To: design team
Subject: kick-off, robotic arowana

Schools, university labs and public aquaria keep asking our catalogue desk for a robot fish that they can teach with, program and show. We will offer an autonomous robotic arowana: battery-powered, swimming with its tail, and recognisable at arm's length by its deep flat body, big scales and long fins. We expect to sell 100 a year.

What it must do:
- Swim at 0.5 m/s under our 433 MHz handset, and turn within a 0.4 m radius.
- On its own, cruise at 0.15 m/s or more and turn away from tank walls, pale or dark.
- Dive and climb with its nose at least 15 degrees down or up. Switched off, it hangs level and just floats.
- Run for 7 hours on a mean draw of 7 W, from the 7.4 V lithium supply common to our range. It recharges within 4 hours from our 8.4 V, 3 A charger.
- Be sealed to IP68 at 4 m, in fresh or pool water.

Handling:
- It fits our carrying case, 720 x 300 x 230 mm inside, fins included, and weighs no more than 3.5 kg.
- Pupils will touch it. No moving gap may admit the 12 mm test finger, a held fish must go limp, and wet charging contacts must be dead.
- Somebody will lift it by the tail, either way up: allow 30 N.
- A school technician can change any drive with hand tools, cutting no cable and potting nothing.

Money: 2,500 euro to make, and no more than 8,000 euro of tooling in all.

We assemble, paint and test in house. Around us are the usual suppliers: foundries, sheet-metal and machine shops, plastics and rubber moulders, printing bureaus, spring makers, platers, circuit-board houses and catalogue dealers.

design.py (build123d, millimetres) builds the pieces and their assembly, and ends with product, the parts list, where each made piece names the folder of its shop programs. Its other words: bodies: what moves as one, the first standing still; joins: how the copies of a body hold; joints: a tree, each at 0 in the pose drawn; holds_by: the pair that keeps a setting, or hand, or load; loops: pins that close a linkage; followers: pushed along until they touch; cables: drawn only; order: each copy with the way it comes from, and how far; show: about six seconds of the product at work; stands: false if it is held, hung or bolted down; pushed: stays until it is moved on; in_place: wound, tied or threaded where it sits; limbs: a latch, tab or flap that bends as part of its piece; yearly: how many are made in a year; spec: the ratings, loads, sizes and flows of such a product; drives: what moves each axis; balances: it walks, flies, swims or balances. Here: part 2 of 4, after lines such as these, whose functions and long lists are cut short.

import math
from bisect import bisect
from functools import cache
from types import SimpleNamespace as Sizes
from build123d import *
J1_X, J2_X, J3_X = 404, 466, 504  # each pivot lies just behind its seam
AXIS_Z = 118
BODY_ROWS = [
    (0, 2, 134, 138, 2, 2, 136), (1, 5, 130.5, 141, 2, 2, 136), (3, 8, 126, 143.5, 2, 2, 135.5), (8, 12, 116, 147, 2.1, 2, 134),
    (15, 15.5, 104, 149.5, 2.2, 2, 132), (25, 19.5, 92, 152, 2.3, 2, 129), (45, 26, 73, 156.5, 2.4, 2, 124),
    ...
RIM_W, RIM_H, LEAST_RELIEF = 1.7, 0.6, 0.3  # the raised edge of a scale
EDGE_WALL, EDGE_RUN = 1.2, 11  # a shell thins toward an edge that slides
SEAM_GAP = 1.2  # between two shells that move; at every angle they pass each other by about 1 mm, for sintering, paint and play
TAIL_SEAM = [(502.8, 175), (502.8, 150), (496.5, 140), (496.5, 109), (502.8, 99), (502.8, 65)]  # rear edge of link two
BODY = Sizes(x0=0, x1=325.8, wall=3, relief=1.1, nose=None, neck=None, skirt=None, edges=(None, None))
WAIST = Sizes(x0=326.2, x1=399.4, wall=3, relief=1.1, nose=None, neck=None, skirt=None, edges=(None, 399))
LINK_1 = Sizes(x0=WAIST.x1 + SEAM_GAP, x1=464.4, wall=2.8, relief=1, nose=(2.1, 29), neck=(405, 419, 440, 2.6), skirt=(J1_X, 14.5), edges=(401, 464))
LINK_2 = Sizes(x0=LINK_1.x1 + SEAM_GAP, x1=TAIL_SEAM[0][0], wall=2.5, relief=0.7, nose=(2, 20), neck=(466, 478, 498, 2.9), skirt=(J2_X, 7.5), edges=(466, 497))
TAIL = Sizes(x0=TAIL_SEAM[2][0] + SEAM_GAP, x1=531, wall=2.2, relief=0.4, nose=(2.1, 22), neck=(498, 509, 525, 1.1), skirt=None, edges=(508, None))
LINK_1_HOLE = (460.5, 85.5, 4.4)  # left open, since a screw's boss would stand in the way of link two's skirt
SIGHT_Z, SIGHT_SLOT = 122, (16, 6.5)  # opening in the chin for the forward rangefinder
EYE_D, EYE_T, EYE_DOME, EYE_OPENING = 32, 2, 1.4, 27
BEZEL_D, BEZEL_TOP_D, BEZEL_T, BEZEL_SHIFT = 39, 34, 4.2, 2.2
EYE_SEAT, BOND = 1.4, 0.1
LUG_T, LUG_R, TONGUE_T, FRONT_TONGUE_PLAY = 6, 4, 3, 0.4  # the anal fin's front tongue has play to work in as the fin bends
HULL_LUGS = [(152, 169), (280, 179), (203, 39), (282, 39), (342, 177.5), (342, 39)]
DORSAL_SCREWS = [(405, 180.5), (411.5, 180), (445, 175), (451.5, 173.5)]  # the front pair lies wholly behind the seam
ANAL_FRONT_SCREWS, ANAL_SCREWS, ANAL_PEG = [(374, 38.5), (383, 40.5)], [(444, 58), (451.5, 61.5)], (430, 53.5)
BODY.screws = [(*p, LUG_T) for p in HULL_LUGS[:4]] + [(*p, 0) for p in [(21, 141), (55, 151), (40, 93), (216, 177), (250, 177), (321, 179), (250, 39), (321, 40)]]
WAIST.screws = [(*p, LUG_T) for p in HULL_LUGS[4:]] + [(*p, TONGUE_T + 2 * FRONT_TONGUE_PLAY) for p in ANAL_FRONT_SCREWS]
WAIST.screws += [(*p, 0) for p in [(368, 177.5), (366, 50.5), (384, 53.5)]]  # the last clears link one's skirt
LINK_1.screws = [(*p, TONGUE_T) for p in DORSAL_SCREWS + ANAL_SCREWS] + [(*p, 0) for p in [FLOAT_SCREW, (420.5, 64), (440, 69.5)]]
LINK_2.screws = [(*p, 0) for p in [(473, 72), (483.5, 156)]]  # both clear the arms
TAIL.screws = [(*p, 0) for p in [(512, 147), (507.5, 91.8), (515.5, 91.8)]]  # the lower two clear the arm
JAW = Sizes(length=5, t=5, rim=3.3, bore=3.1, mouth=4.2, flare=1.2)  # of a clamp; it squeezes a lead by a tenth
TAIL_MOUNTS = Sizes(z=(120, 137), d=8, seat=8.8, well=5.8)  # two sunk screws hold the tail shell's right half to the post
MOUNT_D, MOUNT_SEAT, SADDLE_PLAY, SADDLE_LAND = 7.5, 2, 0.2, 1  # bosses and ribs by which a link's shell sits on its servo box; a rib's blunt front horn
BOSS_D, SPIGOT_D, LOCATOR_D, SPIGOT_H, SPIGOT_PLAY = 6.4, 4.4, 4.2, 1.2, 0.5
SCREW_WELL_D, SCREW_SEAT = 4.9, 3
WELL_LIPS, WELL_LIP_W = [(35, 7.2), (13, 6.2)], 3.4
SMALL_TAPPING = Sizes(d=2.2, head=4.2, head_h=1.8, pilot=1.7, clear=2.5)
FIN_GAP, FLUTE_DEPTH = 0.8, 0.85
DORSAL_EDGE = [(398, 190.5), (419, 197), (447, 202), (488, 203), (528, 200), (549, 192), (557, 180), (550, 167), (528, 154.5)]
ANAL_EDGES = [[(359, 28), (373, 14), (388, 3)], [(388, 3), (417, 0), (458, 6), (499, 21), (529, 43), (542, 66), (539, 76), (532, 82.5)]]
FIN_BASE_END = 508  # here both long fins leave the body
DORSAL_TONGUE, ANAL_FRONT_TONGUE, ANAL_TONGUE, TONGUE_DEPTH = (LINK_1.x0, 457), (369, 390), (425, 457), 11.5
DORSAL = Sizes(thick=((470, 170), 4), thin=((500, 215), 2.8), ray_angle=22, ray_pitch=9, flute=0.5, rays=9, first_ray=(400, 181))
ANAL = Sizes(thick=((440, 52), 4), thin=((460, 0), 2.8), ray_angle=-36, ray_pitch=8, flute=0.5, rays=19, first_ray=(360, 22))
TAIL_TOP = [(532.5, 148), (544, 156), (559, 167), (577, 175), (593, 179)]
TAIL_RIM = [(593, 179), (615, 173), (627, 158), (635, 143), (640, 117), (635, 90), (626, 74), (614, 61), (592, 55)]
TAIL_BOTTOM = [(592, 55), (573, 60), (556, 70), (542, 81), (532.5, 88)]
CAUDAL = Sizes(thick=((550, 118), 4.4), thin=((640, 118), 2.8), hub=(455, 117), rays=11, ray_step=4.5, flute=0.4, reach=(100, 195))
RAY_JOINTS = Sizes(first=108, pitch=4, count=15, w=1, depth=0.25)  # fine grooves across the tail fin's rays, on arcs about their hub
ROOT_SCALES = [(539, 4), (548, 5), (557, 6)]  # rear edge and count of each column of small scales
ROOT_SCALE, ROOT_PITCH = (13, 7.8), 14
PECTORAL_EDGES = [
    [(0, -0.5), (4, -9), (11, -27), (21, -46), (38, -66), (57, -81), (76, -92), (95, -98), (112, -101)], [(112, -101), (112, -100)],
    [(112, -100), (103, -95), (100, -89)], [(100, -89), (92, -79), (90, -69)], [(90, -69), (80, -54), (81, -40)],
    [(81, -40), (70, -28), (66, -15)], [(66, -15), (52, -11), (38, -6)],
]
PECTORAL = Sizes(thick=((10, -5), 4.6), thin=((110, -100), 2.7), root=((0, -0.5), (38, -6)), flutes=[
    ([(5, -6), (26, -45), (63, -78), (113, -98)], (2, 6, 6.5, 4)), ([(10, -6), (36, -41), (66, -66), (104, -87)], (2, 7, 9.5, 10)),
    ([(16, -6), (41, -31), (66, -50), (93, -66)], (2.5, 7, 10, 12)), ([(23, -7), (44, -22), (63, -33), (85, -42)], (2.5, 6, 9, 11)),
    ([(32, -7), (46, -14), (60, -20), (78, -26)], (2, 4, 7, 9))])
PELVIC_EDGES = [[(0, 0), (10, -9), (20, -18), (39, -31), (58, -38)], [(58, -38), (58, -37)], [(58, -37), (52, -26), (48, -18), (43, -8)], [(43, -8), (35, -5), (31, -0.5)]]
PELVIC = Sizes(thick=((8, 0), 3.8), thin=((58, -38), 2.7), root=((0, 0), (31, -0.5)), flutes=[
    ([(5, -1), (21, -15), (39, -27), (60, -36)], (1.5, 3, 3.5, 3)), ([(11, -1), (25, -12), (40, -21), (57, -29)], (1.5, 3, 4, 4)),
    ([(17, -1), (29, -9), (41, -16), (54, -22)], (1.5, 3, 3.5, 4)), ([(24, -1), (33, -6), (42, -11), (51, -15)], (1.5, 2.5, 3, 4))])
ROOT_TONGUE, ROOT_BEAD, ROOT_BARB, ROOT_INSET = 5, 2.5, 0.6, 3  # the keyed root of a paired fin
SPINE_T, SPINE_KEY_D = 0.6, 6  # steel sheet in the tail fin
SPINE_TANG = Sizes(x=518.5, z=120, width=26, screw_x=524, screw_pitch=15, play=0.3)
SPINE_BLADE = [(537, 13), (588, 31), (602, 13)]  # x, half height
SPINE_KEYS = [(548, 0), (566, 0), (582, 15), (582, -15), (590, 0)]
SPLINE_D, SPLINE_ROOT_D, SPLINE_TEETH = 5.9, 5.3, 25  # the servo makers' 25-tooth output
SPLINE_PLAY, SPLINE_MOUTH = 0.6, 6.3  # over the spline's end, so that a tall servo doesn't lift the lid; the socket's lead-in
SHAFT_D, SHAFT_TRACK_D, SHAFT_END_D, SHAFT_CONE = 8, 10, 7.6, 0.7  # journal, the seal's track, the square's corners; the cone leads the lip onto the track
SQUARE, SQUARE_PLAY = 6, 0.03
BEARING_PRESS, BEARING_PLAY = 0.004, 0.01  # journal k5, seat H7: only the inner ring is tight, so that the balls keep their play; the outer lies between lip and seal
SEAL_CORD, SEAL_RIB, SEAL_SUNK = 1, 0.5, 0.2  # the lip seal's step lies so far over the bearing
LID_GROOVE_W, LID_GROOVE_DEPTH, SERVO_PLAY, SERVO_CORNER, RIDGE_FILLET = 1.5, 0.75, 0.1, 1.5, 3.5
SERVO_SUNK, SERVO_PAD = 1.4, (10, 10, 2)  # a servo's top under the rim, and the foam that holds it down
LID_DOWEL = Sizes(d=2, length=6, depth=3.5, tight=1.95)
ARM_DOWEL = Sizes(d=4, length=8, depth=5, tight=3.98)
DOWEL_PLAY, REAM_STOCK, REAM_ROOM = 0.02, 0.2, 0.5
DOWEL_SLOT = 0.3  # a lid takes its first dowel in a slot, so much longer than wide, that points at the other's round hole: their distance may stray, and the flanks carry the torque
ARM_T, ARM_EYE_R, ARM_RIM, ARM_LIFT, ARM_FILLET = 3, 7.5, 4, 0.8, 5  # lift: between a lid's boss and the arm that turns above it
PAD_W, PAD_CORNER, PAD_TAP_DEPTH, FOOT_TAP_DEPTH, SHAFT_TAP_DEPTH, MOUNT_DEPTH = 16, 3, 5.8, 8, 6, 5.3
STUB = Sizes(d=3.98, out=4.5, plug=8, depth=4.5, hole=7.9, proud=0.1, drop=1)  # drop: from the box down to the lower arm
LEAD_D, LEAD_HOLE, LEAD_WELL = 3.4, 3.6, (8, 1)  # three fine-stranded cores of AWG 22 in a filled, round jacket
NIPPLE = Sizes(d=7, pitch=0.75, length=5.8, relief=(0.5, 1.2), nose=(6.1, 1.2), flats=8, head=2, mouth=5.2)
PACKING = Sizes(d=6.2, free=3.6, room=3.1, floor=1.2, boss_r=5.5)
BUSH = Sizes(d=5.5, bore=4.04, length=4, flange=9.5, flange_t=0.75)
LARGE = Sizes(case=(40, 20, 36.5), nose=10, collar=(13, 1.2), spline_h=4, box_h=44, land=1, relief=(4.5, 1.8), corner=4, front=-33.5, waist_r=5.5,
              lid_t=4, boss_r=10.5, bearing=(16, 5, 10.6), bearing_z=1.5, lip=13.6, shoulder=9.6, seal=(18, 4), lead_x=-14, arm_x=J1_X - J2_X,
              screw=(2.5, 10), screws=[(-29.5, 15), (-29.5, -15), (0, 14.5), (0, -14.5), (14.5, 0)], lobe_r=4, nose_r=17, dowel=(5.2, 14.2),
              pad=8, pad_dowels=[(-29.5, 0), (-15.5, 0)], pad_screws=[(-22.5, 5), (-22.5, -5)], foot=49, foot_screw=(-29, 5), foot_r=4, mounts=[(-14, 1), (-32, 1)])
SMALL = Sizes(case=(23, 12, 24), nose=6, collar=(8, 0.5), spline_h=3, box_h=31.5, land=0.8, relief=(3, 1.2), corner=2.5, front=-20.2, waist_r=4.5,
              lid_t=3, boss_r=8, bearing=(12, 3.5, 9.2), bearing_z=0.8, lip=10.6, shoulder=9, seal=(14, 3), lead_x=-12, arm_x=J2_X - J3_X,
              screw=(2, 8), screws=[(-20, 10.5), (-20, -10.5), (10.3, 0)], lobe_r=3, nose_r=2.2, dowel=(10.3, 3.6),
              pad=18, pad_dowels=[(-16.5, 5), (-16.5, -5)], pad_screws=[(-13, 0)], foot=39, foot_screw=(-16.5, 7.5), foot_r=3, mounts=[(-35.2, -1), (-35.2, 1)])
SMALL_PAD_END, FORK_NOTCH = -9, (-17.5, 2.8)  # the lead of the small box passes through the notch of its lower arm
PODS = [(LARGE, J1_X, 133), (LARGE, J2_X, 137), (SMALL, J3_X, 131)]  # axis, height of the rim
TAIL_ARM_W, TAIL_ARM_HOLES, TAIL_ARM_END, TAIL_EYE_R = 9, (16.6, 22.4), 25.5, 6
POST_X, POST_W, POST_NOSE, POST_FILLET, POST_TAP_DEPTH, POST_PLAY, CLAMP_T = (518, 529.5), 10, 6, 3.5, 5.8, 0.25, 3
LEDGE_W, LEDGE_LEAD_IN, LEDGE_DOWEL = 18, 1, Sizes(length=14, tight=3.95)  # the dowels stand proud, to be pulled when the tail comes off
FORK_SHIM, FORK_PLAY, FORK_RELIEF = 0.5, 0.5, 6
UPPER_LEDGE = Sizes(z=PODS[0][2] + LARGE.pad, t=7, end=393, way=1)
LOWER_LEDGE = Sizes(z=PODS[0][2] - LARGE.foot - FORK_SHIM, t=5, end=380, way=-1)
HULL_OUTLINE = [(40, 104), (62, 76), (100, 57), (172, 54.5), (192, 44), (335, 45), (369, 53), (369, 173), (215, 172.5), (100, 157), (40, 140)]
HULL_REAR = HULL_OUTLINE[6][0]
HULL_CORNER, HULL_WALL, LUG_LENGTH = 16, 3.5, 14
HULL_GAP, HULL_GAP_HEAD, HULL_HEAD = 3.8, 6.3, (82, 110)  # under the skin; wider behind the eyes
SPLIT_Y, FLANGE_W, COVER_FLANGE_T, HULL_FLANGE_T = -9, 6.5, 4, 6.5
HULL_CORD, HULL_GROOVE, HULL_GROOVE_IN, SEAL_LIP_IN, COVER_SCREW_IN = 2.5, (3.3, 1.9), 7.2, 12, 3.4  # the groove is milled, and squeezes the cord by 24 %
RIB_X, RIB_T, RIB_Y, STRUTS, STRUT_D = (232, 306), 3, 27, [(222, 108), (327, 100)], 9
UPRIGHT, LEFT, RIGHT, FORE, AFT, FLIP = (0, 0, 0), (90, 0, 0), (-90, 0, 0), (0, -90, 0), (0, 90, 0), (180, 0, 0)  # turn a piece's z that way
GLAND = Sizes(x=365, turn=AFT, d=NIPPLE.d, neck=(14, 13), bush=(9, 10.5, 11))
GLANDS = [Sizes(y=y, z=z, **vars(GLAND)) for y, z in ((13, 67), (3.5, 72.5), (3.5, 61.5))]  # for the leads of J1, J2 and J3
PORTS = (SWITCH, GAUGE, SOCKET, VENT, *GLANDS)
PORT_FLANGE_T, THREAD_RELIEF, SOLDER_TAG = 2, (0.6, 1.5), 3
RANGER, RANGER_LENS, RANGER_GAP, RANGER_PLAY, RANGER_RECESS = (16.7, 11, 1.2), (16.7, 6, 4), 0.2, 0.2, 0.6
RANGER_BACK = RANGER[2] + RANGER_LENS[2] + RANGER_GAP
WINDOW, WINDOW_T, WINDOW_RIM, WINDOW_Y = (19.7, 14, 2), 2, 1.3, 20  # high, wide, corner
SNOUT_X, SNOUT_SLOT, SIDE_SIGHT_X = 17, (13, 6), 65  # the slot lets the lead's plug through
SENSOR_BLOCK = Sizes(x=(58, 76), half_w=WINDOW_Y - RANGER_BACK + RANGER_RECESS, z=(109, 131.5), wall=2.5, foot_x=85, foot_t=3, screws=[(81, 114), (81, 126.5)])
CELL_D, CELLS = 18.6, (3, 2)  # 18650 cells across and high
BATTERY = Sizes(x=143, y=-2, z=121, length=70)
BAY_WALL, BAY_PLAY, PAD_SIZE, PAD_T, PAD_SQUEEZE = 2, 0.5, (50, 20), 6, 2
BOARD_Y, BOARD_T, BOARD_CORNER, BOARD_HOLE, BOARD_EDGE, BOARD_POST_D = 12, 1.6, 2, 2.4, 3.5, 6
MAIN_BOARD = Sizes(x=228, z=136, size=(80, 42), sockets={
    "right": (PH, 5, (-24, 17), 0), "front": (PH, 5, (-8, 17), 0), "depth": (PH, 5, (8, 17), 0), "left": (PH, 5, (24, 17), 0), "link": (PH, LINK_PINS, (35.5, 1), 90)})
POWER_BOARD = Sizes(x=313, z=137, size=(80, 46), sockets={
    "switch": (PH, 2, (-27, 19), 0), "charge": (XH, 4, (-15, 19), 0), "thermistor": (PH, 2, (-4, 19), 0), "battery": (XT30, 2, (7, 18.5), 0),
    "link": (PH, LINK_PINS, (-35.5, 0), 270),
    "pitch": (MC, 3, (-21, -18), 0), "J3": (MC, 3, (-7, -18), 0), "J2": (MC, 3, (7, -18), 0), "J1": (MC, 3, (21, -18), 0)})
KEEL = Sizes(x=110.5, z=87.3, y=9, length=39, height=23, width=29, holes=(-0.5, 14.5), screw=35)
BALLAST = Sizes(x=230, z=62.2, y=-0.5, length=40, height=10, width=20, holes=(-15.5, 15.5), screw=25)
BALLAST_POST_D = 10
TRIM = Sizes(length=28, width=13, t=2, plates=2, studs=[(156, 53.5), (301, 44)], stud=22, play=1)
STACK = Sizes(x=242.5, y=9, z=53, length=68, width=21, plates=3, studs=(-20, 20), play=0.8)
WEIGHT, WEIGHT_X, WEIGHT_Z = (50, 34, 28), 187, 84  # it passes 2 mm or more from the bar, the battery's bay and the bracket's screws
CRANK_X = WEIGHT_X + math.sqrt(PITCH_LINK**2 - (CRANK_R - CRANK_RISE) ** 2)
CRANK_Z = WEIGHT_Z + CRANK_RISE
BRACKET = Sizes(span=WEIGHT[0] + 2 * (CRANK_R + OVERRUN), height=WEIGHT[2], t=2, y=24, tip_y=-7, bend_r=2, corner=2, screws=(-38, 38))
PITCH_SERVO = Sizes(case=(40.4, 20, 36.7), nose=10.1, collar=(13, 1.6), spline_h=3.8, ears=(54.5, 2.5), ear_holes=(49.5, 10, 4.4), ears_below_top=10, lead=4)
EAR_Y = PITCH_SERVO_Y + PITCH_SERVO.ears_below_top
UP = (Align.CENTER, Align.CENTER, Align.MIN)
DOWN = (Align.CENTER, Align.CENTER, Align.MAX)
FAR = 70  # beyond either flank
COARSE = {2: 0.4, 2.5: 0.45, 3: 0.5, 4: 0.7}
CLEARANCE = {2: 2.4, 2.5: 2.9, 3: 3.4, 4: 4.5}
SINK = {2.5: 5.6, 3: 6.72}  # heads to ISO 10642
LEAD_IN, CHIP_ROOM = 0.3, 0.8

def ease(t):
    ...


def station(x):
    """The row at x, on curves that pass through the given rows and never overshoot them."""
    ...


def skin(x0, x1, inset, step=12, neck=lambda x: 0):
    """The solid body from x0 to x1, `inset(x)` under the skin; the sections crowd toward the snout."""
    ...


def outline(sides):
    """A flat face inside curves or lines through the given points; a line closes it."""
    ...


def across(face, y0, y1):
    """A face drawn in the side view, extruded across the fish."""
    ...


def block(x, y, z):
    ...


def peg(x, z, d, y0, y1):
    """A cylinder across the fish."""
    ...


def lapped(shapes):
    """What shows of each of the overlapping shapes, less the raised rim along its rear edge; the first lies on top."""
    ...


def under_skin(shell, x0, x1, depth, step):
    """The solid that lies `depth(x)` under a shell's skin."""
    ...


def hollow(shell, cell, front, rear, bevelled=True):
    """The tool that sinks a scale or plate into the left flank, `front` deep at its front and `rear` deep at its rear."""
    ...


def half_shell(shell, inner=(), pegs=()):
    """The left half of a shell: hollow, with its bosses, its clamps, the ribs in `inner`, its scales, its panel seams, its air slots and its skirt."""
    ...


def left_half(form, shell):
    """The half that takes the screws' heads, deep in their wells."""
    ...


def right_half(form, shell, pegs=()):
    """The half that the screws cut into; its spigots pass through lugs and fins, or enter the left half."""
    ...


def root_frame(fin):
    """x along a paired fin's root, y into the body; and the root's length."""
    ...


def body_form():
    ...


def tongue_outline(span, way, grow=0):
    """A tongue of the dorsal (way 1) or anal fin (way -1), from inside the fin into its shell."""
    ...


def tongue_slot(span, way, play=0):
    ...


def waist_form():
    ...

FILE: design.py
def box_envelope(k, play):
    """Servo box k from its foot to the top of its lid."""
    pod, x, z = PODS[k]
    plan = Face(pod_outline(pod).outer_wire().offset_2d(play)) if play else pod_outline(pod)
    return Solid.extrude(Pos(x, 0, z - pod.foot - play) * plan, Vector(0, 0, pod.foot + pod.lid_t + 2 * play))


def saddle(k, reach, inner_y, levels):
    """Ribs that embrace the front lobes of servo box k."""
    pod, x, z = PODS[k]
    (lobe_x, lobe_y), r = pod.screws[0], pod.lobe_r
    horn_y = lobe_y + math.sqrt((r + SADDLE_PLAY) ** 2 - (r - SADDLE_LAND) ** 2)
    room = [box_envelope(k, SADDLE_PLAY), block((x + lobe_x - 2 * r, x + lobe_x), (-horn_y, 0), (0, 220))]
    return [block((x + lobe_x - r, x + reach), (-FAR, -inner_y), (z + low, z + high)) - room for low, high in levels]


def mounts(k):
    """x, z and side of the screws that hold a link's shell to the lobes of servo box k, and how far out their heads lie."""
    pod, x, z = PODS[k]
    return [(x + pod.screws[0][0], z + height, side, pod.screws[0][1] + pod.lobe_r + MOUNT_SEAT) for height, side in pod.mounts]


def mounted_half(half, shell, k, side):
    """Adds the bosses and wells of those screws to a shell's half."""
    places = [(x, z, seat) for x, z, on, seat in mounts(k) if on == side]
    inside = under_skin(shell, shell.x0, shell.x1, lambda x: shell.wall - 0.5, 4)
    with BuildPart() as part:
        add(half)
        add([(peg(x, z, MOUNT_D, side * (seat - MOUNT_SEAT - 0.8), side * FAR) & inside) - box_envelope(k, 0) for x, z, seat in places])
        add([peg(x, z, SCREW_WELL_D, side * seat, side * FAR) for x, z, seat in places], mode=Mode.SUBTRACT)
        add([peg(x, z, SMALL_TAPPING.clear, side * (seat - 2 * MOUNT_SEAT), side * FAR) for x, z, seat in places], mode=Mode.SUBTRACT)
    return part.part


def behind_tail_seam(gap):
    edge = [(x + gap, z) for x, z in TAIL_SEAM]
    return across(Face(Wire.make_polygon([*edge, (TAIL.x1 + 5, edge[-1][1]), (TAIL.x1 + 5, edge[0][1])])), -FAR, FAR)


ANAL_PEGS = [(*ANAL_PEG, TONGUE_T)]


@cache
def link_1_form():
    with BuildPart() as half:
        add(half_shell(LINK_1, saddle(1, -23, 14, [(-5, -1), (-43, -39)]), ANAL_PEGS))
        add([tongue_slot(DORSAL_TONGUE, 1), tongue_slot(ANAL_TONGUE, -1)], mode=Mode.SUBTRACT)
    return half.part


@cache
def link_2_form():
    with BuildPart() as half:
        add(half_shell(LINK_2, saddle(2, -17.5, 11, [(-5, 2)])))
        add(behind_tail_seam(0), mode=Mode.SUBTRACT)
    return half.part


def post_heights():
    """Where the tail post stands on the lower arm, and its top."""
    return PODS[2][2] - SMALL.box_h - STUB.drop, PODS[2][2] + arm_top(2)


def tang_room():
    return [SPINE_TANG.z + way * (SPINE_TANG.width / 2 + SPINE_TANG.play) for way in (-1, 1)]


@cache
def tail_form():
    low, high = post_heights()
    post = block((POST_X[0] - 1, POST_X[1] + POST_PLAY), (-POST_W / 2, 2), (low - ARM_T - POST_PLAY, high + POST_PLAY))
    end_wall = block((POST_X[1] - 3, TAIL.x1 + 2), (-FAR, 1), (0, 220)) - post
    ribs = [block((POST_X[0] + 0.5, POST_X[0] + 3), (-FAR, -POST_W / 2), (z, z + 8)) for z in (low + 3, high - 11)]
    with BuildPart() as half:
        add(half_shell(TAIL, [end_wall, *ribs]))
        add(behind_tail_seam(SEAM_GAP), mode=Mode.INTERSECT)
        add(block((POST_X[0], TAIL.x1 + 1), (-SPINE_T / 2 - POST_PLAY, 1), tang_room()), mode=Mode.SUBTRACT)
    return half.part


def make_body_shell_left():
    return left_half(body_form(), BODY)


def make_body_shell_right():
    return right_half(body_form(), BODY)


def make_waist_shell_left():
    with BuildPart() as half:
        add(left_half(waist_form(), WAIST))
        with Locations(*[left(x, z, -out, turn) for (x, z), (turn, out) in zip(ANAL_FRONT_SCREWS, WELL_LIPS)]):
            Box(WELL_LIP_W, SCREW_WELL_D, FAR, align=(Align.CENTER, Align.MAX, Align.MIN), mode=Mode.SUBTRACT)
    return half.part


def make_waist_shell_right():
    return right_half(waist_form(), WAIST)


def make_link_one_shell_left():
    with BuildPart() as half:
        add(left_half(link_1_form(), LINK_1))
        add(peg(*LINK_1_HOLE, -FAR, -2 * JAW.t), mode=Mode.SUBTRACT)
    return half.part


def make_link_one_shell_right():
    return mounted_half(right_half(link_1_form(), LINK_1, ANAL_PEGS), LINK_1, 1, 1)


def make_link_two_shell_left():
    return mounted_half(left_half(link_2_form(), LINK_2), LINK_2, 2, -1)


def make_link_two_shell_right():
    return mounted_half(right_half(link_2_form(), LINK_2), LINK_2, 2, 1)


def make_tail_shell_left():
    return left_half(tail_form(), TAIL)


def tail_mounts():
    """At the heads of the screws that hold the tail shell; z points to the right."""
    return [Location((SPINE_TANG.screw_x, TAIL_MOUNTS.seat, z), RIGHT) for z in TAIL_MOUNTS.z]


def make_tail_shell_right():
    inside = under_skin(TAIL, TAIL.x0, TAIL.x1, lambda x: EDGE_WALL, 4)
    with BuildPart() as half:
        add(right_half(tail_form(), TAIL))
        add([peg(SPINE_TANG.screw_x, z, TAIL_MOUNTS.d, POST_W / 2, FAR) & inside for z in TAIL_MOUNTS.z])
        with Locations(*tail_mounts()):
            Cylinder(TAIL_MOUNTS.well / 2, FAR, align=UP, mode=Mode.SUBTRACT)
            Cone(CLEARANCE[2.5] / 2, SINK[2.5] / 2, (SINK[2.5] - CLEARANCE[2.5]) / 2, align=DOWN, mode=Mode.SUBTRACT)
            Cylinder(CLEARANCE[2.5] / 2, TAIL_MOUNTS.seat, align=DOWN, mode=Mode.SUBTRACT)
    return half.part


def make_eye_bezel():
    with BuildPart() as bezel:
        for z, d, shift in ((-BEZEL_T, BEZEL_D, BEZEL_SHIFT), (-BEZEL_T / 2, BEZEL_D - 1.2, 0.7 * BEZEL_SHIFT), (0, BEZEL_TOP_D, 0)):
            with BuildSketch(Plane.XY.offset(z)):
                with Locations((0, shift)):
                    Circle(d / 2)
        loft()
        Cylinder(EYE_D / 2 + BOND, EYE_T, align=DOWN, mode=Mode.SUBTRACT)
        Cylinder(EYE_OPENING / 2, 3 * BEZEL_T, mode=Mode.SUBTRACT)
    return bezel.part


def make_eye_window():
    with BuildPart() as window:
        with BuildSketch(Plane.XZ):
            with BuildLine():
                Polyline((0, EYE_DOME), (0, -EYE_T), (EYE_D / 2, -EYE_T), (EYE_D / 2, 0))
                TangentArc((0, EYE_DOME), (EYE_D / 2, 0), tangent=(1, 0))
            make_face()
        revolve(axis=Axis.Z)
    return window.part


# ================================================================ fins
def blade(face, fin, flutes, joints=None):
    """A fin in the xy plane that thins toward its rim; flutes (points, widths) on both faces leave its rays standing, and the sketch `joints` is sunk into them."""
    (start, thick), (end, thin) = fin.thick, fin.thin
    way, run = (Vector(end) - Vector(start)).normalized(), math.dist(start, end)
    fall = (thick - thin) / 2 / run
    flank = Plane((*start, thick / 2), z_dir=(way.X * fall, way.Y * fall, 1))
    tools = []
    for points, widths in flutes:
        rings = []
        for k, (point, width) in enumerate(zip(points, widths)):
            depth = min(FLUTE_DEPTH, width / 4)
            radius = width**2 / (8 * depth) + depth / 2
            height = thick / 2 - fall * (Vector(point) - Vector(start)).dot(way) - depth + radius
            along = Vector(points[min(k + 1, len(points) - 1)]) - Vector(points[max(k - 1, 0)])
            rings.append(Wire.make_circle(radius, Plane((*point, height), x_dir=(0, 0, 1), z_dir=along)))
        tools.append(Solid.make_loft(rings))
    with BuildPart() as plate:
        extrude(face, amount=2 * thick, both=True)
        split(bisect_by=flank, keep=Keep.BOTTOM)
        split(bisect_by=Plane((*start, -thick / 2), z_dir=(way.X * fall, way.Y * fall, -1)), keep=Keep.BOTTOM)
        add(tools + [tool.mirror(Plane.XY) for tool in tools], mode=Mode.SUBTRACT)
        if joints:
            grooves = [Solid.extrude(ring, Vector(0, 0, thick)).split(flank.offset(-RAY_JOINTS.depth)) for ring in joints.faces()]
            add(grooves + [groove.mirror(Plane.XY) for groove in grooves], mode=Mode.SUBTRACT)
    return plate.part


def long_fin(fin, edges, way, tongues):
    """The dorsal (way 1) or anal fin (way -1): it follows the ridge of the body, and its tongues (span, holes, play) lie between the shells' halves."""
    x0 = edges[0][0][0]
    base = [(x, station(x)[2 if way > 0 else 1] + way * FIN_GAP) for x in (FIN_BASE_END + (x0 - FIN_BASE_END) * k / 16 for k in range(17))]
    face = outline([*edges, [edges[-1][-1], base[0]], base])
    ray = Vector(1, 0).rotate(Axis.Z, fin.ray_angle)
    starts = [Vector(fin.first_ray) + ray.rotate(Axis.Z, -90 * way) * (k * fin.ray_pitch) for k in range(fin.rays)]
    flutes = [([tuple(start + ray * s)[:2] for s in (-20, 175)], (fin.flute * fin.ray_pitch,) * 2) for start in starts]
    with BuildPart() as part:
        add(blade(face, fin, flutes))
        for span, holes, play in tongues:
            extrude(tongue_outline(span, way), amount=TONGUE_T / 2, both=True)
            with Locations(*holes):
                Cylinder((SPIGOT_D + 0.1) / 2 + play, 4 * TONGUE_T, mode=Mode.SUBTRACT)
    return part.part


def make_dorsal_fin():
    return long_fin(DORSAL, [DORSAL_EDGE], 1, [(DORSAL_TONGUE, DORSAL_SCREWS, 0)])


def make_anal_fin():
    """Held in the waist and in link one; the 35 mm between its tongues bend with the first joint."""
    return long_fin(ANAL, ANAL_EDGES, -1, [(ANAL_FRONT_TONGUE, ANAL_FRONT_SCREWS, FRONT_TONGUE_PLAY), (ANAL_TONGUE, [*ANAL_SCREWS, ANAL_PEG], 0)])


def paired_fin(fin, edges):
    frame, length = root_frame(fin)
    half, barb = TONGUE_T / 2, TONGUE_T / 2 + ROOT_BARB
    with BuildPart() as part:
        add(blade(outline(edges), fin, fin.flutes))
        with BuildSketch(Plane(frame * Plane.YZ.offset(ROOT_INSET).location)):  # tongue and bead
            Polygon((-0.5, -half), (ROOT_TONGUE, -half), (ROOT_TONGUE, -barb), (ROOT_TONGUE + 0.7, -barb), (ROOT_TONGUE + ROOT_BEAD, -1), (ROOT_TONGUE + ROOT_BEAD, 1),
                    (ROOT_TONGUE + 0.7, barb), (ROOT_TONGUE, barb), (ROOT_TONGUE, half), (-0.5, half), align=None)
        extrude(amount=length - 2 * ROOT_INSET)
    return part.part


def make_pectoral_fin():
    return paired_fin(PECTORAL, PECTORAL_EDGES)


def make_pelvic_fin():
    return paired_fin(PELVIC, PELVIC_EDGES)


def spine_screws():
    return [(SPINE_TANG.screw_x, SPINE_TANG.z + way * SPINE_TANG.screw_pitch / 2) for way in (1, -1)]


@cache
def make_fin_spine():
    top = [(SPINE_TANG.x, SPINE_TANG.width / 2), *SPINE_BLADE]
    with BuildPart() as spine:
        with BuildSketch() as sketch:
            Polygon(*[(x, SPINE_TANG.z - h) for x, h in top], *[(x, SPINE_TANG.z + h) for x, h in top[::-1]], align=None)
            fillet(sketch.vertices(), 2)
            with Locations(*[(x, SPINE_TANG.z + h) for x, h in SPINE_KEYS]):
                Circle(SPINE_KEY_D / 2, mode=Mode.SUBTRACT)
            with Locations(*spine_screws()):
                Circle(CLEARANCE[3] / 2, mode=Mode.SUBTRACT)
        extrude(amount=SPINE_T / 2, both=True)
    return spine.part


@cache
def tail_fin_form():
    """The tail fin as its mould shapes it, lying in the xy plane: a scaled root and a fan of rays."""
    rays = [Vector(1, 0).rotate(Axis.Z, (k - (CAUDAL.rays - 1) / 2) * CAUDAL.ray_step) for k in range(CAUDAL.rays)]
    flutes = [([tuple(Vector(CAUDAL.hub) + ray * r)[:2] for r in CAUDAL.reach], [CAUDAL.flute * r * math.radians(CAUDAL.ray_step) for r in CAUDAL.reach]) for ray in rays]
    with BuildSketch() as joints:
        with Locations(CAUDAL.hub):
            for k in reversed(range(RAY_JOINTS.count)):
                Circle(RAY_JOINTS.first + k * RAY_JOINTS.pitch + RAY_JOINTS.w)
                Circle(RAY_JOINTS.first + k * RAY_JOINTS.pitch, mode=Mode.SUBTRACT)
            Rectangle(2 * CAUDAL.reach[1], CAUDAL.reach[1] - FAR / 2, align=(Align.MIN, Align.CENTER), mode=Mode.INTERSECT)
    fan = blade(outline([TAIL_TOP, *([a, b] for a, b in zip(TAIL_RIM, TAIL_RIM[1:])), TAIL_BOTTOM]), CAUDAL, flutes, joints.sketch)
    scales = [Face(Wire.make_ellipse(*ROOT_SCALE, Plane((x - ROOT_SCALE[0], AXIS_Z + (k - (count - 1) / 2) * ROOT_PITCH, 0)))) for x, count in ROOT_SCALES for k in range(count)]
    collar = Pos(TAIL.x1 - 8.5, AXIS_Z) * Face.make_rect(20, 100)
    root = Sizes(x0=TAIL.x1, x1=BODY_ROWS[-1][0] - 2, nose=None, neck=None, edges=(None, None))
    tools = [tool for cell in lapped([collar, *scales]) for tool in hollow(root, cell, 1, RIM_H)]
    with BuildSketch() as patch:
        add([collar, *scales])
    with BuildPart() as stump:
        add(skin(root.x0, root.x1, lambda x: 0, 5))
        add(across(patch.face(), -FAR, FAR), mode=Mode.INTERSECT)
        add(tools, mode=Mode.SUBTRACT)
        split(bisect_by=Plane.XZ)
        mirror(about=Plane.XZ)
    with BuildPart() as fin:
        add(fan)
        add(stump.part, rotation=(-90, 0, 0))
    return fin.part


def make_tail_fin():
    with BuildPart() as fin:
        add(tail_fin_form())
        add(make_fin_spine(), mode=Mode.SUBTRACT)
    return fin.part


# ================================================================ tail joints
def pocket(pod):
    """Middle, length and width of the servo's pocket."""
    return pod.nose - pod.case[0] / 2, pod.case[0] + 2 * SERVO_PLAY, pod.case[1] + 2 * SERVO_PLAY


def belt(circles):
    """The outline that wraps the circles (x, y, radius) above the x axis, from +x to -x, and their mirror images; a negative radius is hollow."""
    circles = [*circles, *((x, -y, r) for x, y, r in circles[::-1] if y)]
    runs = []
    for (x0, y0, r0), (x1, y1, r1) in zip(circles, circles[1:] + circles[:1]):
        turn = math.atan2(y1 - y0, x1 - x0) - math.acos(min(max((r0 - r1) / math.hypot(x1 - x0, y1 - y0), -1), 1))
        normal = Vector(math.cos(turn), math.sin(turn))
        runs.append((Vector(x0, y0) + normal * r0, Vector(x1, y1) + normal * r1, normal.rotate(Axis.Z, 90)))
    edges = []
    for (start, end, heading), (following, _, _), (_, _, radius) in zip(runs, runs[1:] + runs[:1], circles[1:] + circles[:1]):
        if (end - start).length > 1e-3:
            edges.append(Edge.make_line(start, end))
        if radius:
            edges.append(Edge.make_tangent_arc(end, heading, following))
    return Face(Wire(edges))


def slot_outline(width, stretch):
    """A slot along x, longer than wide by `stretch`."""
    return belt([(stretch / 2, 0, width / 2), (-stretch / 2, 0, width / 2)])


def blend(circle, half_width, radius, way):
    """The hollow circle between a round lobe and a flank at half_width, on the lobe's +x (way 1) or -x side."""
    x, y, r = circle
    return x + way * math.sqrt((r + radius) ** 2 - (half_width + radius - y) ** 2), half_width + radius, -radius


def pod_outline(pod):
    """A servo box from above, about its joint's axis: slim at the waist, where the next shell swings past."""
    rim = 2 * pod.land + LID_GROOVE_W
    waist, lobe = pocket(pod)[2] / 2 + rim, (*pod.screws[0], pod.lobe_r)
    flank = [blend(lobe, waist, pod.waist_r, 1), lobe]
    if pod is LARGE:
        return belt([(0, 0, pod.nose_r), blend((0, 0, pod.nose_r), waist, pod.waist_r, -1), *flank])
    hollow_front = (pod.arm_x, 0, pod.arm_x - pod.front)  # turns round the large box ahead
    return belt([(*pod.dowel, pod.nose_r), (*relief_holes(pod)[-1], rim + pod.relief[1]), *flank, hollow_front])


def both_sides(x, y):
    return [(x, y), (x, -y)]


def ridge_outline(pod):
    """A lid's pad and boss in one; like the pad, it runs out past the lid's front."""
    boss = (0, 0, pod.boss_r)
    return belt([boss, *([blend(boss, PAD_W / 2, RIDGE_FILLET, -1)] if 2 * pod.boss_r > PAD_W else []), (pod.front - 4, PAD_W / 2, 0)])


def crown_outline(pod):
    """What stands above the ridge: the large lid's boss, the small lid's pad."""
    if pod is LARGE:
        return Face(Wire.make_circle(pod.boss_r))
    return belt([(SMALL_PAD_END - PAD_CORNER, PAD_W / 2 - PAD_CORNER, PAD_CORNER), (pod.front - 4, PAD_W / 2, 0)])


def heel(pod):
    """Under the front of a box; it holds the lead's gland, and is the large box's foot."""
    front = (*pod.foot_screw, pod.foot_r) if pod is LARGE else (*pod.screws[0], pod.lobe_r + 0.5)
    return belt([(pod.lead_x, 0, PACKING.boss_r), front])


def legs(pod):
    """The small box has a leg under each lobe, and its lead runs between them."""
    if pod is LARGE:
        return []
    (x0, y0), (x1, y1) = pod.foot_screw, pod.screws[0]
    leg = belt([(math.hypot(x1 - x0, y1 - y0), 0, pod.lobe_r), (0, 0, pod.foot_r)])
    return [Location((x0, way * y0), math.degrees(math.atan2(way * (y1 - y0), x1 - x0))) * leg for way in (1, -1)]


def seal_line(pod):
    """The middle of the groove round the servo's pocket."""
    middle, length, width = pocket(pod)
    out = pod.land + LID_GROOVE_W / 2
    with BuildSketch() as plan:
        with Locations((middle, 0)):
            RectangleRounded(length + 2 * out, width + 2 * out, out + pod.relief[1])
    return plan.sketch


def relief_holes(pod):
    middle, length, width = pocket(pod)
    return [(middle + i * (length / 2 - pod.relief[1]), j * (width / 2 - pod.relief[1])) for i in (-1, 1) for j in (-1, 1)]


def tap_drill(d):
    return d - COARSE[d]

def tapped(d, depth):
    """A blind tapped hole, from z = 0 down: the thread at its major diameter, then the drill's run-out and point."""
    core, full = tap_drill(d) / 2, depth + 2 * COARSE[d]
    profile = [(0, 0), (d / 2, 0), (d / 2, -depth), (core, -depth), (core, -full), (0, -full - core * math.tan(math.radians(20)))]
    return Solid.revolve(Plane.XZ * Face(Wire.make_polygon(profile)), 360, Axis.Z)


def lid_tap_depth(pod):
    return pod.screw[1] - pod.lid_t + 1


def reamed(d, depth):
    """A blind hole for a dowel that goes `depth` in, from z = 0 down: the reamed part, then the flat drill's run-out."""
    r, pilot, full = d / 2, (d - REAM_STOCK) / 2, depth + REAM_ROOM
    profile = [(0, 0), (r + LEAD_IN, 0), (r, -LEAD_IN), (r, -full), (pilot, -full), (pilot, -full - REAM_ROOM), (0, -full - REAM_ROOM)]
    return Solid.revolve(Plane.XZ * Face(Wire.make_polygon(profile)), 360, Axis.Z)


def dowel_slot(pod):
    """The outline of the slot for the first dowel on a lid's pad."""
    (x0, y0), (x1, y1) = pod.pad_dowels
    return Location((x0, y0), math.degrees(math.atan2(y1 - y0, x1 - x0))) * slot_outline(ARM_DOWEL.d + DOWEL_PLAY, DOWEL_SLOT)


def pocket_depth(pod):
    return pod.case[2] + SERVO_SUNK


def heel_depth(pod):
    return pocket_depth(pod) + LEAD_WELL[1] + PACKING.floor + PACKING.room + NIPPLE.length


def stuffing_box(length):
    """From z = 0 down: the nipple's thread, M7 x 0.75, the plain bore of its sleeve, and the lead's hole."""
    core, floor = (NIPPLE.d - NIPPLE.pitch) / 2, -NIPPLE.length - PACKING.room
    profile = [(0, 0), (NIPPLE.d / 2, 0), (NIPPLE.d / 2, -NIPPLE.length), (core, -NIPPLE.length), (core, floor), (LEAD_HOLE / 2, floor), (LEAD_HOLE / 2, -length), (0, -length)]
    return Solid.revolve(Plane.XZ * Face(Wire.make_polygon(profile)), 360, Axis.Z)


def servo_box(pod):
    middle, length, width = pocket(pod)
    with BuildPart() as box:
        extrude(pod_outline(pod), amount=-pod.box_h)
        extrude(Pos(0, 0, -pod.box_h) * heel(pod), amount=pod.box_h - heel_depth(pod))
        for leg in legs(pod):
            extrude(Pos(0, 0, -heel_depth(pod)) * leg, amount=heel_depth(pod) - pod.foot)
        extrude(pod_outline(pod), amount=-pod.foot, mode=Mode.INTERSECT)
        with BuildSketch():
            with Locations((middle, 0)):
                RectangleRounded(length, width, pod.corner)
            with Locations(*relief_holes(pod)):
                Circle(pod.relief[0] / 2)
        extrude(amount=-pocket_depth(pod), mode=Mode.SUBTRACT)
        with BuildSketch():
            offset(seal_line(pod), LID_GROOVE_W / 2)
            offset(seal_line(pod), -LID_GROOVE_W / 2, mode=Mode.SUBTRACT)
        extrude(amount=-LID_GROOVE_DEPTH, mode=Mode.SUBTRACT)
        with Locations(*pod.screws):
            add(tapped(pod.screw[0], lid_tap_depth(pod)), mode=Mode.SUBTRACT)
        with Locations(*both_sides(*pod.dowel)):
            Cylinder(LID_DOWEL.tight / 2, LID_DOWEL.depth, align=DOWN, mode=Mode.SUBTRACT)
        with Locations(*[(x, y, -pod.foot) for x, y in both_sides(*pod.foot_screw)]):
            add(tapped(3, FOOT_TAP_DEPTH), rotation=FLIP, mode=Mode.SUBTRACT)
        with Locations((0, 0, -pod.box_h)):
            Cylinder(STUB.hole / 2, STUB.depth, align=UP, mode=Mode.SUBTRACT)
        with Locations((pod.lead_x, 0, -pocket_depth(pod))):
            Cylinder(LEAD_WELL[0] / 2, LEAD_WELL[1], align=DOWN, mode=Mode.SUBTRACT)
        with Locations((pod.lead_x, 0, -heel_depth(pod))):
            add(stuffing_box(heel_depth(pod) - pocket_depth(pod)), rotation=FLIP, mode=Mode.SUBTRACT)
        (x, y), out = pod.screws[0], pod.screws[0][1] + pod.lobe_r
        add([peg(x, z, SMALL_TAPPING.pilot, side * (out - MOUNT_DEPTH), side * FAR) for z, side in pod.mounts], mode=Mode.SUBTRACT)
    return box.part


def lid_levels(pod):
    """Heights in a lid: the bearing's top, the lip seal's step, and the boss's top."""
    shoulder = pod.bearing_z + pod.bearing[1]
    return shoulder, shoulder + SEAL_RIB, shoulder + SEAL_RIB + pod.seal[1] + SEAL_SUNK


def servo_lid(pod):
    _, seal_floor, boss = lid_levels(pod)
    with BuildPart() as lid:
        extrude(pod_outline(pod), amount=pod.lid_t)
        extrude(ridge_outline(pod), amount=min(pod.pad, boss))
        extrude(crown_outline(pod), amount=max(pod.pad, boss))
        extrude(pod_outline(pod), amount=max(pod.pad, boss), mode=Mode.INTERSECT)
        Cylinder(pod.lip / 2, boss, align=UP, mode=Mode.SUBTRACT)
        for d, top, floor in ((pod.seal[0], boss, seal_floor), (pod.bearing[0] + BEARING_PLAY, seal_floor, pod.bearing_z)):
            with Locations((0, 0, top)):
                Cylinder(d / 2, top - floor, align=DOWN, mode=Mode.SUBTRACT)
                Cone(d / 2 - LEAD_IN, d / 2 + LEAD_IN, 2 * LEAD_IN, align=DOWN, mode=Mode.SUBTRACT)
        with Locations(*pod.screws):
            Cylinder(CLEARANCE[pod.screw[0]] / 2, pod.lid_t, align=UP, mode=Mode.SUBTRACT)
        with Locations(*both_sides(*pod.dowel)):
            Cylinder((LID_DOWEL.d + DOWEL_PLAY) / 2, pod.lid_t, align=UP, mode=Mode.SUBTRACT)
        with Locations(*[(x, y, pod.pad) for x, y in pod.pad_screws]):
            add(tapped(3, PAD_TAP_DEPTH), mode=Mode.SUBTRACT)
        extrude(Pos(0, 0, pod.pad) * dowel_slot(pod), amount=-ARM_DOWEL.depth - REAM_ROOM, mode=Mode.SUBTRACT)
        chamfer(lid.edges(Select.LAST).filter_by_position(Axis.Z, pod.pad, pod.pad), LEAD_IN)
        with Locations((*pod.pad_dowels[1], pod.pad)):
            add(reamed(ARM_DOWEL.d + DOWEL_PLAY, ARM_DOWEL.depth), mode=Mode.SUBTRACT)
    return lid.part


def spline_points():
    return [tuple(Vector((SPLINE_D, SPLINE_ROOT_D)[k % 2] / 2, 0).rotate(Axis.Z, 180 * k / SPLINE_TEETH))[:2] for k in range(2 * SPLINE_TEETH)]


def shaft_levels(pod):
    """Heights over the box's rim: the shaft's foot, the end of its spline, the arm's seat and the shaft's top."""
    foot, seat = pod.collar[1] - SERVO_SUNK + SPLINE_PLAY, lid_levels(pod)[2] + ARM_LIFT
    return foot, foot + pod.spline_h, seat, seat + ARM_T - 0.1


def arm_top(k):
    return shaft_levels(PODS[k][0])[2] + ARM_T


def shaft_profile(pod):
    """Diameter and height in two runs, each from an end to the seal's track: square end, the arm's seat and cone; journal and shoulder."""
    foot, _, seat, top = shaft_levels(pod)
    (shoulder, track, _), journal = lid_levels(pod), SHAFT_D + BEARING_PRESS
    return ([(SHAFT_END_D - 1, top), (SHAFT_END_D, top - 0.5), (SHAFT_END_D, seat), (SHAFT_TRACK_D - SHAFT_CONE, seat), (SHAFT_TRACK_D, seat - SHAFT_CONE)],
            [(journal - LEAD_IN, foot), (journal, foot + LEAD_IN), (journal, shoulder), (pod.shoulder, shoulder), (SHAFT_TRACK_D, track)])


def output_shaft(pod):
    (foot, spline_top, seat, top), (upper, lower) = shaft_levels(pod), shaft_profile(pod)
    with BuildPart() as shaft:
        with BuildSketch(Plane.XZ):
            Polygon((0, foot), *[(d / 2, z) for d, z in lower + upper[::-1]], (0, top), align=None)
        revolve(axis=Axis.Z)
        with BuildSketch(Plane.XY.offset(seat)):  # the square that drives the arm
            Circle(SHAFT_D)
            Rectangle(SQUARE - SQUARE_PLAY, SQUARE - SQUARE_PLAY, mode=Mode.SUBTRACT)
        extrude(amount=ARM_T, mode=Mode.SUBTRACT)
        with Locations((0, 0, foot)):
            Cylinder(SPLINE_ROOT_D / 2 - 0.025, spline_top - foot + CHIP_ROOM, align=UP, mode=Mode.SUBTRACT)
            Cone(SPLINE_MOUTH / 2, SPLINE_MOUTH / 2 - 1, 1, align=UP, mode=Mode.SUBTRACT)
        with BuildSketch(Plane.XY.offset(foot)):
            Polygon(*spline_points(), align=None)
        extrude(amount=spline_top - foot, mode=Mode.SUBTRACT)
        with Locations((0, 0, top)):
            add(tapped(3, SHAFT_TAP_DEPTH), mode=Mode.SUBTRACT)
    return shaft.part


def make_servo_box():
    return servo_box(LARGE)


def make_servo_lid():
    return servo_lid(LARGE)


def make_output_shaft():
    return output_shaft(LARGE)


def make_small_servo_box():
    return servo_box(SMALL)


def make_small_servo_lid():
    return servo_lid(SMALL)


def make_small_output_shaft():
    return output_shaft(SMALL)


def make_stub_pin():
    """Its plug is knurled and pressed into the box, and stands proud as a thrust face; the bush below keeps it from working out."""
    with BuildPart() as pin:
        with Locations((0, 0, STUB.depth)):
            Cylinder(STUB.plug / 2, STUB.depth + STUB.proud, align=DOWN)
        Cylinder(STUB.d / 2, STUB.out, align=DOWN)
        ends = pin.edges().filter_by(GeomType.CIRCLE).sort_by(Axis.Z)
        chamfer([ends[0], ends[-1]], LEAD_IN)
    return pin.part


def make_lead_nipple():
    """The hollow screw of a gland; its head seats when its nose has squeezed the sleeve."""
    (relief, relief_w), (nose_d, nose_h), r, tip = NIPPLE.relief, NIPPLE.nose, NIPPLE.d / 2, -NIPPLE.length
    with BuildPart() as nipple:
        with BuildSketch(Plane.XZ):
            Polygon((0, tip), (nose_d / 2, tip), (nose_d / 2, tip + nose_h), (r, tip + nose_h + r - nose_d / 2), (r, -relief_w), (r - relief, -relief_w), (r - relief, 0), (0, 0), align=None)
        revolve(axis=Axis.Z)
        with BuildSketch():
            RegularPolygon(NIPPLE.flats / 2, 6, major_radius=False)
        extrude(amount=NIPPLE.head)
        with Locations((0, 0, NIPPLE.head)):
            CounterSinkHole(LEAD_HOLE / 2, NIPPLE.mouth / 2, counter_sink_angle=90)
    return nipple.part


def make_nipple_seal():
    """The sleeve of a gland, at its free length."""
    return ring(LEAD_D, PACKING.d, PACKING.free)


def make_fork_shim():
    with BuildPart() as shim:
        extrude(belt([(*LARGE.foot_screw, LARGE.foot_r)]), amount=FORK_SHIM)
        with Locations(*both_sides(*LARGE.foot_screw)):
            Hole(CLEARANCE[3] / 2)
    return shim.part


def make_servo_pad():
    with BuildPart() as pad:
        with BuildSketch():
            RectangleRounded(*SERVO_PAD[:2], 1)
        extrude(amount=SERVO_PAD[2])
    return pad.part


def from_joint_ahead(pod, places):
    return [(x - pod.arm_x, y) for x, y in places]


def upper_arm(pod):
    """From a shaft's square to the lid of the next box, `pod`; its dowels are pressed into it."""
    screws, dowels = from_joint_ahead(pod, pod.pad_screws), from_joint_ahead(pod, pod.pad_dowels)
    end, shoulder = max(screws + dowels), max(screws + dowels, key=lambda p: p[1])
    with BuildPart() as arm:
        extrude(belt([(*end, ARM_RIM), (*shoulder, ARM_RIM), (0, 0, ARM_EYE_R)]), amount=ARM_T)
        Box(SQUARE, SQUARE, ARM_T, align=UP, mode=Mode.SUBTRACT)
        for places, d in ((screws, CLEARANCE[3]), (dowels, ARM_DOWEL.tight)):
            with Locations(*places):
                Cylinder(d / 2, ARM_T, align=UP, mode=Mode.SUBTRACT)
    return arm.part


def bushed_arm(plan, holes, screw_d):
    """Turns on a stub pin; the screws' heads lie in the face at z = ARM_T."""
    with BuildPart() as arm:
        extrude(plan, amount=ARM_T)
        Cylinder(BUSH.d / 2, ARM_T, align=UP, mode=Mode.SUBTRACT)
        with Locations(*[(x, y, ARM_T) for x, y in holes]):
            CounterSinkHole(CLEARANCE[screw_d] / 2, SINK[screw_d] / 2, counter_sink_angle=90)
    return arm.part


def lower_arm_holes(pod):
    return from_joint_ahead(pod, both_sides(*pod.foot_screw))


def lower_arm(pod):
    notch = [(FORK_NOTCH[0] - pod.arm_x, 0, -FORK_NOTCH[1])] if pod is SMALL else []
    return bushed_arm(belt([*notch, (*lower_arm_holes(pod)[0], ARM_RIM), (0, 0, ARM_EYE_R)]), lower_arm_holes(pod), 3)


def make_upper_arm():
    return upper_arm(LARGE)


def make_short_upper_arm():
    return upper_arm(SMALL)


def make_lower_arm():
    return lower_arm(LARGE)


def make_short_lower_arm():
    return lower_arm(SMALL)


def make_lower_tail_arm():
    eye = (0, 0, TAIL_EYE_R)
    plan = belt([(TAIL_ARM_END - TAIL_ARM_W / 2, 0, TAIL_ARM_W / 2), blend(eye, TAIL_ARM_W / 2, ARM_FILLET, 1), eye])
    return bushed_arm(plan, [(x, 0) for x in TAIL_ARM_HOLES], 2.5)


def post_screws():
    """z points out of the post's lower end."""
    return [Location((J3_X + x, 0, post_heights()[0]), FLIP) for x in TAIL_ARM_HOLES]


@cache
def post_outline():
    """The post and its arm in the side view."""
    (low, high), nose = post_heights(), J3_X - POST_NOSE
    with BuildSketch() as side:
        Polygon((POST_X[0], low), (POST_X[1], low), (POST_X[1], high), (nose, high), (nose, high - ARM_T), (POST_X[0], high - ARM_T), align=None)
        fillet(side.vertices().sort_by_distance((POST_X[0], high - ARM_T))[0], POST_FILLET)
    return side.face()


def make_tail_post():
    """Its own arm takes the small shaft's square; the fin's spine is clamped on the floor of its channel."""
    with BuildPart() as post:
        add(across(post_outline(), -POST_W / 2, POST_W / 2))
        with Locations((J3_X, 0, post_heights()[1])):
            Box(SQUARE, SQUARE, ARM_T, align=DOWN, mode=Mode.SUBTRACT)
        add(block(POST_X, (-POST_W, SPINE_T / 2), tang_room()), mode=Mode.SUBTRACT)
        add([peg(x, z, 3, 0, POST_W) for x, z in spine_screws()], mode=Mode.SUBTRACT)  # tapped M3
        add([peg(SPINE_TANG.screw_x, z, 2.5, -POST_W, POST_W) for z in TAIL_MOUNTS.z], mode=Mode.SUBTRACT)  # tapped M2.5
        with Locations(*post_screws()):
            add(tapped(2.5, POST_TAP_DEPTH), mode=Mode.SUBTRACT)
    return post.part


def make_spine_clamp():
    with BuildPart() as clamp:
        with BuildSketch():
            RectangleRounded(POST_X[1] - SPINE_TANG.x, SPINE_TANG.width - 0.5, 1.5)
            with GridLocations(1, SPINE_TANG.screw_pitch, 1, 2):
                Circle(CLEARANCE[3] / 2, mode=Mode.SUBTRACT)
        extrude(amount=CLAMP_T)
    return clamp.part


# ================================================================ dry hull
@cache
def hull_plan(inset):
    """The hull's flange in the side view, drawn in by `inset`."""
    with BuildSketch() as plan:
        Polygon(*HULL_OUTLINE, align=None)
        fillet(plan.vertices(), HULL_CORNER)
        if inset:
            offset(amount=-inset)
    return plan.face()


def on_flange(points):
    """The nearest places on the flange's line of screws."""
    line = hull_plan(COVER_SCREW_IN).outer_wire()
    return [(round(p.X, 1), round(p.Y, 1)) for p in (line.closest_points(Vector(point))[0] for point in points)]


def hull_body(wall):
    """The hull's outside (wall 0) or its room: it follows the shell, and stands back from the flange's edge."""
    gap = lambda x: HULL_GAP + (HULL_GAP_HEAD - HULL_GAP) * (1 - ease((x - HULL_HEAD[0]) / (HULL_HEAD[1] - HULL_HEAD[0])))
    return skin(HULL_OUTLINE[0][0] - 2, HULL_REAR + 2, lambda x: gap(x) + wall, 10) & across(hull_plan(FLANGE_W + wall), -FAR, FAR)


def battery_size():
    return BATTERY.length, CELLS[0] * CELL_D, CELLS[1] * CELL_D


def board_holes(board):
    return [(i * (board.size[0] / 2 - BOARD_EDGE), j * (board.size[1] / 2 - BOARD_EDGE)) for i in (-1, 1) for j in (-1, 1)]


def board_screws():
    return [(board.x + u, board.z + v) for board in (MAIN_BOARD, POWER_BOARD) for u, v in board_holes(board)]


def ballast_screws(*stacks):
    return [(stack.x + u, stack.z, stack.y) for stack in stacks for u in stack.holes]


def bracket_screws():
    return [(WEIGHT_X + u, WEIGHT_Z) for u in BRACKET.screws]


def ear_screws():
    middle = CRANK_X - PITCH_SERVO.nose + PITCH_SERVO.case[0] / 2
    return [(middle + i * PITCH_SERVO.ear_holes[0] / 2, CRANK_Z + j * PITCH_SERVO.ear_holes[1] / 2) for i in (-1, 1) for j in (-1, 1)]


def ledge_holes():
    """x and y of the upper ledge's dowels and screws, and of the lower ledge's screws."""
    return [[(J1_X + x, y) for x, y in places] for places in (LARGE.pad_dowels, LARGE.pad_screws, both_sides(*LARGE.foot_screw))]


def ledge_face(ledge):
    return ledge.z + ledge.way * ledge.t


def port_place(port):
    """z points out of the hull, and starts at the face of the port's bush."""
    return Location((port.x, port.y, port.z), port.turn)


def fork_reliefs():
    """x and z of the cutter at the root of the upper and of the lower jaw."""
    return [(J1_X + LARGE.front, ledge.z - ledge.way * FORK_RELIEF / 2) for ledge in (UPPER_LEDGE, LOWER_LEDGE)]


def trim_places():
    return [Location((x, 0, z), FLIP) for x, z in TRIM.studs]


def stack_places():
    return [Location((STACK.x + u, STACK.y, STACK.z), FLIP) for u in STACK.studs]


def stack_seat(wall):
    """The flat under the hull on which the ballast plates lie, open to the right (wall 0), or the floor that is added over it."""
    half = STACK.length / 2 + STACK.play + wall
    return block((STACK.x - half, STACK.x + half), (STACK.y - STACK.width / 2 - STACK.play - wall, FAR), (0, STACK.z + wall))


def window_places():
    """z points outward from each window's seat, x up, or down at the right one."""
    front = Location((SNOUT_X + WINDOW_T, 0, SIGHT_Z), FORE)
    return [front, *(Location((SIDE_SIGHT_X, way * WINDOW_Y, SIGHT_Z), turn) * Rot(0, 0, 90) for way, turn in ((-1, LEFT), (1, RIGHT)))]


def window_prism(grow, z0, z1):
    """A window's outline, grown all round, between two heights over its seat."""
    high, wide, corner = WINDOW
    return Solid.extrude(Pos(0, 0, z0) * belt([(way * (high / 2 - corner), wide / 2 - corner, corner + grow) for way in (1, -1)]), Vector(0, 0, z1 - z0))


def ranger_room():
    return RANGER[0] + 2 * RANGER_PLAY, RANGER[1] + 2 * RANGER_PLAY


@cache
def hull_form():
    """Tub and cover in one: wall, flange, ribs, struts, and every post and bay inside."""
    length, width, height = battery_size()
    bay = Pos(BATTERY.x, BATTERY.z) * Face.make_rect(length + 2 * (BAY_PLAY + BAY_WALL), height + 2 * (BAY_PLAY + BAY_WALL))
    pad_seat = Pos(BATTERY.x, BATTERY.z) * Face.make_rect(PAD_SIZE[0] + 2, PAD_SIZE[1] + 2)
    ear_z = (CRANK_Z - PITCH_SERVO.case[1] / 2 + 1, CRANK_Z + PITCH_SERVO.case[1] / 2 - 1)
    snout = HULL_OUTLINE[0][0] + FLANGE_W + HULL_WALL / 2 - SNOUT_X - WINDOW_T
    inner = [
        *(block((x - RIB_T / 2, x + RIB_T / 2), y, (0, 220)) for x in RIB_X for y in ((-FAR, -RIB_Y), (RIB_Y, FAR))),
        *(peg(x, z, STRUT_D, -FAR, FAR) for x, z in STRUTS),
        across(bay, SPLIT_Y + 1, FAR) - across(Pos(BATTERY.x, BATTERY.z) * Face.make_rect(length + 2 * BAY_PLAY, height + 2 * BAY_PLAY), -FAR, BATTERY.y + width / 2),
        across(hull_plan(FLANGE_W) - hull_plan(SEAL_LIP_IN), SPLIT_Y - 3, SPLIT_Y + 4),
        across(pad_seat, -FAR, BATTERY.y - width / 2 - PAD_T + PAD_SQUEEZE),
        *(peg(x, z, BOARD_POST_D, BOARD_Y, FAR) for x, z in board_screws()),
        *(peg(x, z, BOARD_POST_D, SENSOR_BLOCK.half_w, FAR) for x, z in SENSOR_BLOCK.screws),
        *(peg(x, z, BALLAST_POST_D, y, FAR) for x, z, y in ballast_screws(KEEL, BALLAST)),
        *(peg(x, z, STRUT_D, BRACKET.y, FAR) for x, z in bracket_screws()),
        *(block((x - 4, x + 4), (EAR_Y, FAR), ear_z) for x, _ in ear_screws()[::2]),
        *(place * window_prism(WINDOW_RIM, -WINDOW_T, 13) for place in window_places()[1:]),
        *(port_place(gland) * Pos(0, 0, -GLAND.neck[1]) * Solid.make_cylinder(GLAND.neck[0] / 2, GLAND.neck[1]) for gland in GLANDS),
        stack_seat(HULL_WALL), *(place * Pos(0, 0, -BALLAST_POST_D) * Solid.make_cylinder(BALLAST_POST_D / 2, BALLAST_POST_D) for place in stack_places()),
    ]
    with BuildPart() as hull:
        add(hull_body(0) - stack_seat(0))
        add(across(hull_plan(0), SPLIT_Y - COVER_FLANGE_T, SPLIT_Y + HULL_FLANGE_T))
        for x, z in HULL_LUGS:
            inward = LUG_LENGTH if z < AXIS_Z else -LUG_LENGTH
            with BuildSketch(Plane.XZ):
                with Locations((x, z + inward / 2)):
                    SlotCenterToCenter(LUG_LENGTH, 2 * LUG_R, rotation=90)
            extrude(amount=LUG_T / 2, both=True)
        for port in PORTS:
            with Locations(port_place(port) * Pos(0, 0, -PORT_FLANGE_T)):
                Cylinder(port.neck[0] / 2, port.neck[1] - PORT_FLANGE_T, align=DOWN)
        with Locations(*trim_places()):
            Cylinder(BALLAST_POST_D / 2, BALLAST_POST_D, align=DOWN)
        add(window_places()[0] * window_prism(WINDOW_RIM, -snout, WINDOW_T))
        with BuildSketch(Plane.XZ):  # the fork that holds the first servo box
            jaw = lambda ledge: [(HULL_REAR - FLANGE_W - 1, ledge_face(ledge)), (ledge.end, ledge_face(ledge)), (ledge.end, ledge.z + ledge.way * LEDGE_LEAD_IN),
                                 (ledge.end - LEDGE_LEAD_IN, ledge.z), (J1_X + LARGE.front - FORK_PLAY, ledge.z)]
            Polygon(*jaw(LOWER_LEDGE), *jaw(UPPER_LEDGE)[::-1], align=None)
        extrude(amount=LEDGE_W / 2, both=True)
        add(hull_body(HULL_WALL).cut(*inner), mode=Mode.SUBTRACT)
        add([place * window_prism(BOND, 0, 12) for place in window_places()], mode=Mode.SUBTRACT)
        with Locations(*window_places()):
            Box(*ranger_room(), RANGER_BACK, align=DOWN, mode=Mode.SUBTRACT)
        with Locations(window_places()[0]):
            Box(*SNOUT_SLOT, snout + HULL_WALL, align=DOWN, mode=Mode.SUBTRACT)
    return hull.part


def port_bore(port):
    """The way through a port's neck, the seat of its bush, and the room for the bush's flange."""
    with BuildPart() as bore:
        Cylinder(port.d / 2 + BOND, port.neck[1] + 3, align=DOWN)
        Cylinder(port.bush[0] / 2 + BOND, port.bush[2] + 0.3, align=DOWN)
        Cylinder(port.bush[1] / 2 + 0.3, 2 * PORT_FLANGE_T)
    return bore.part
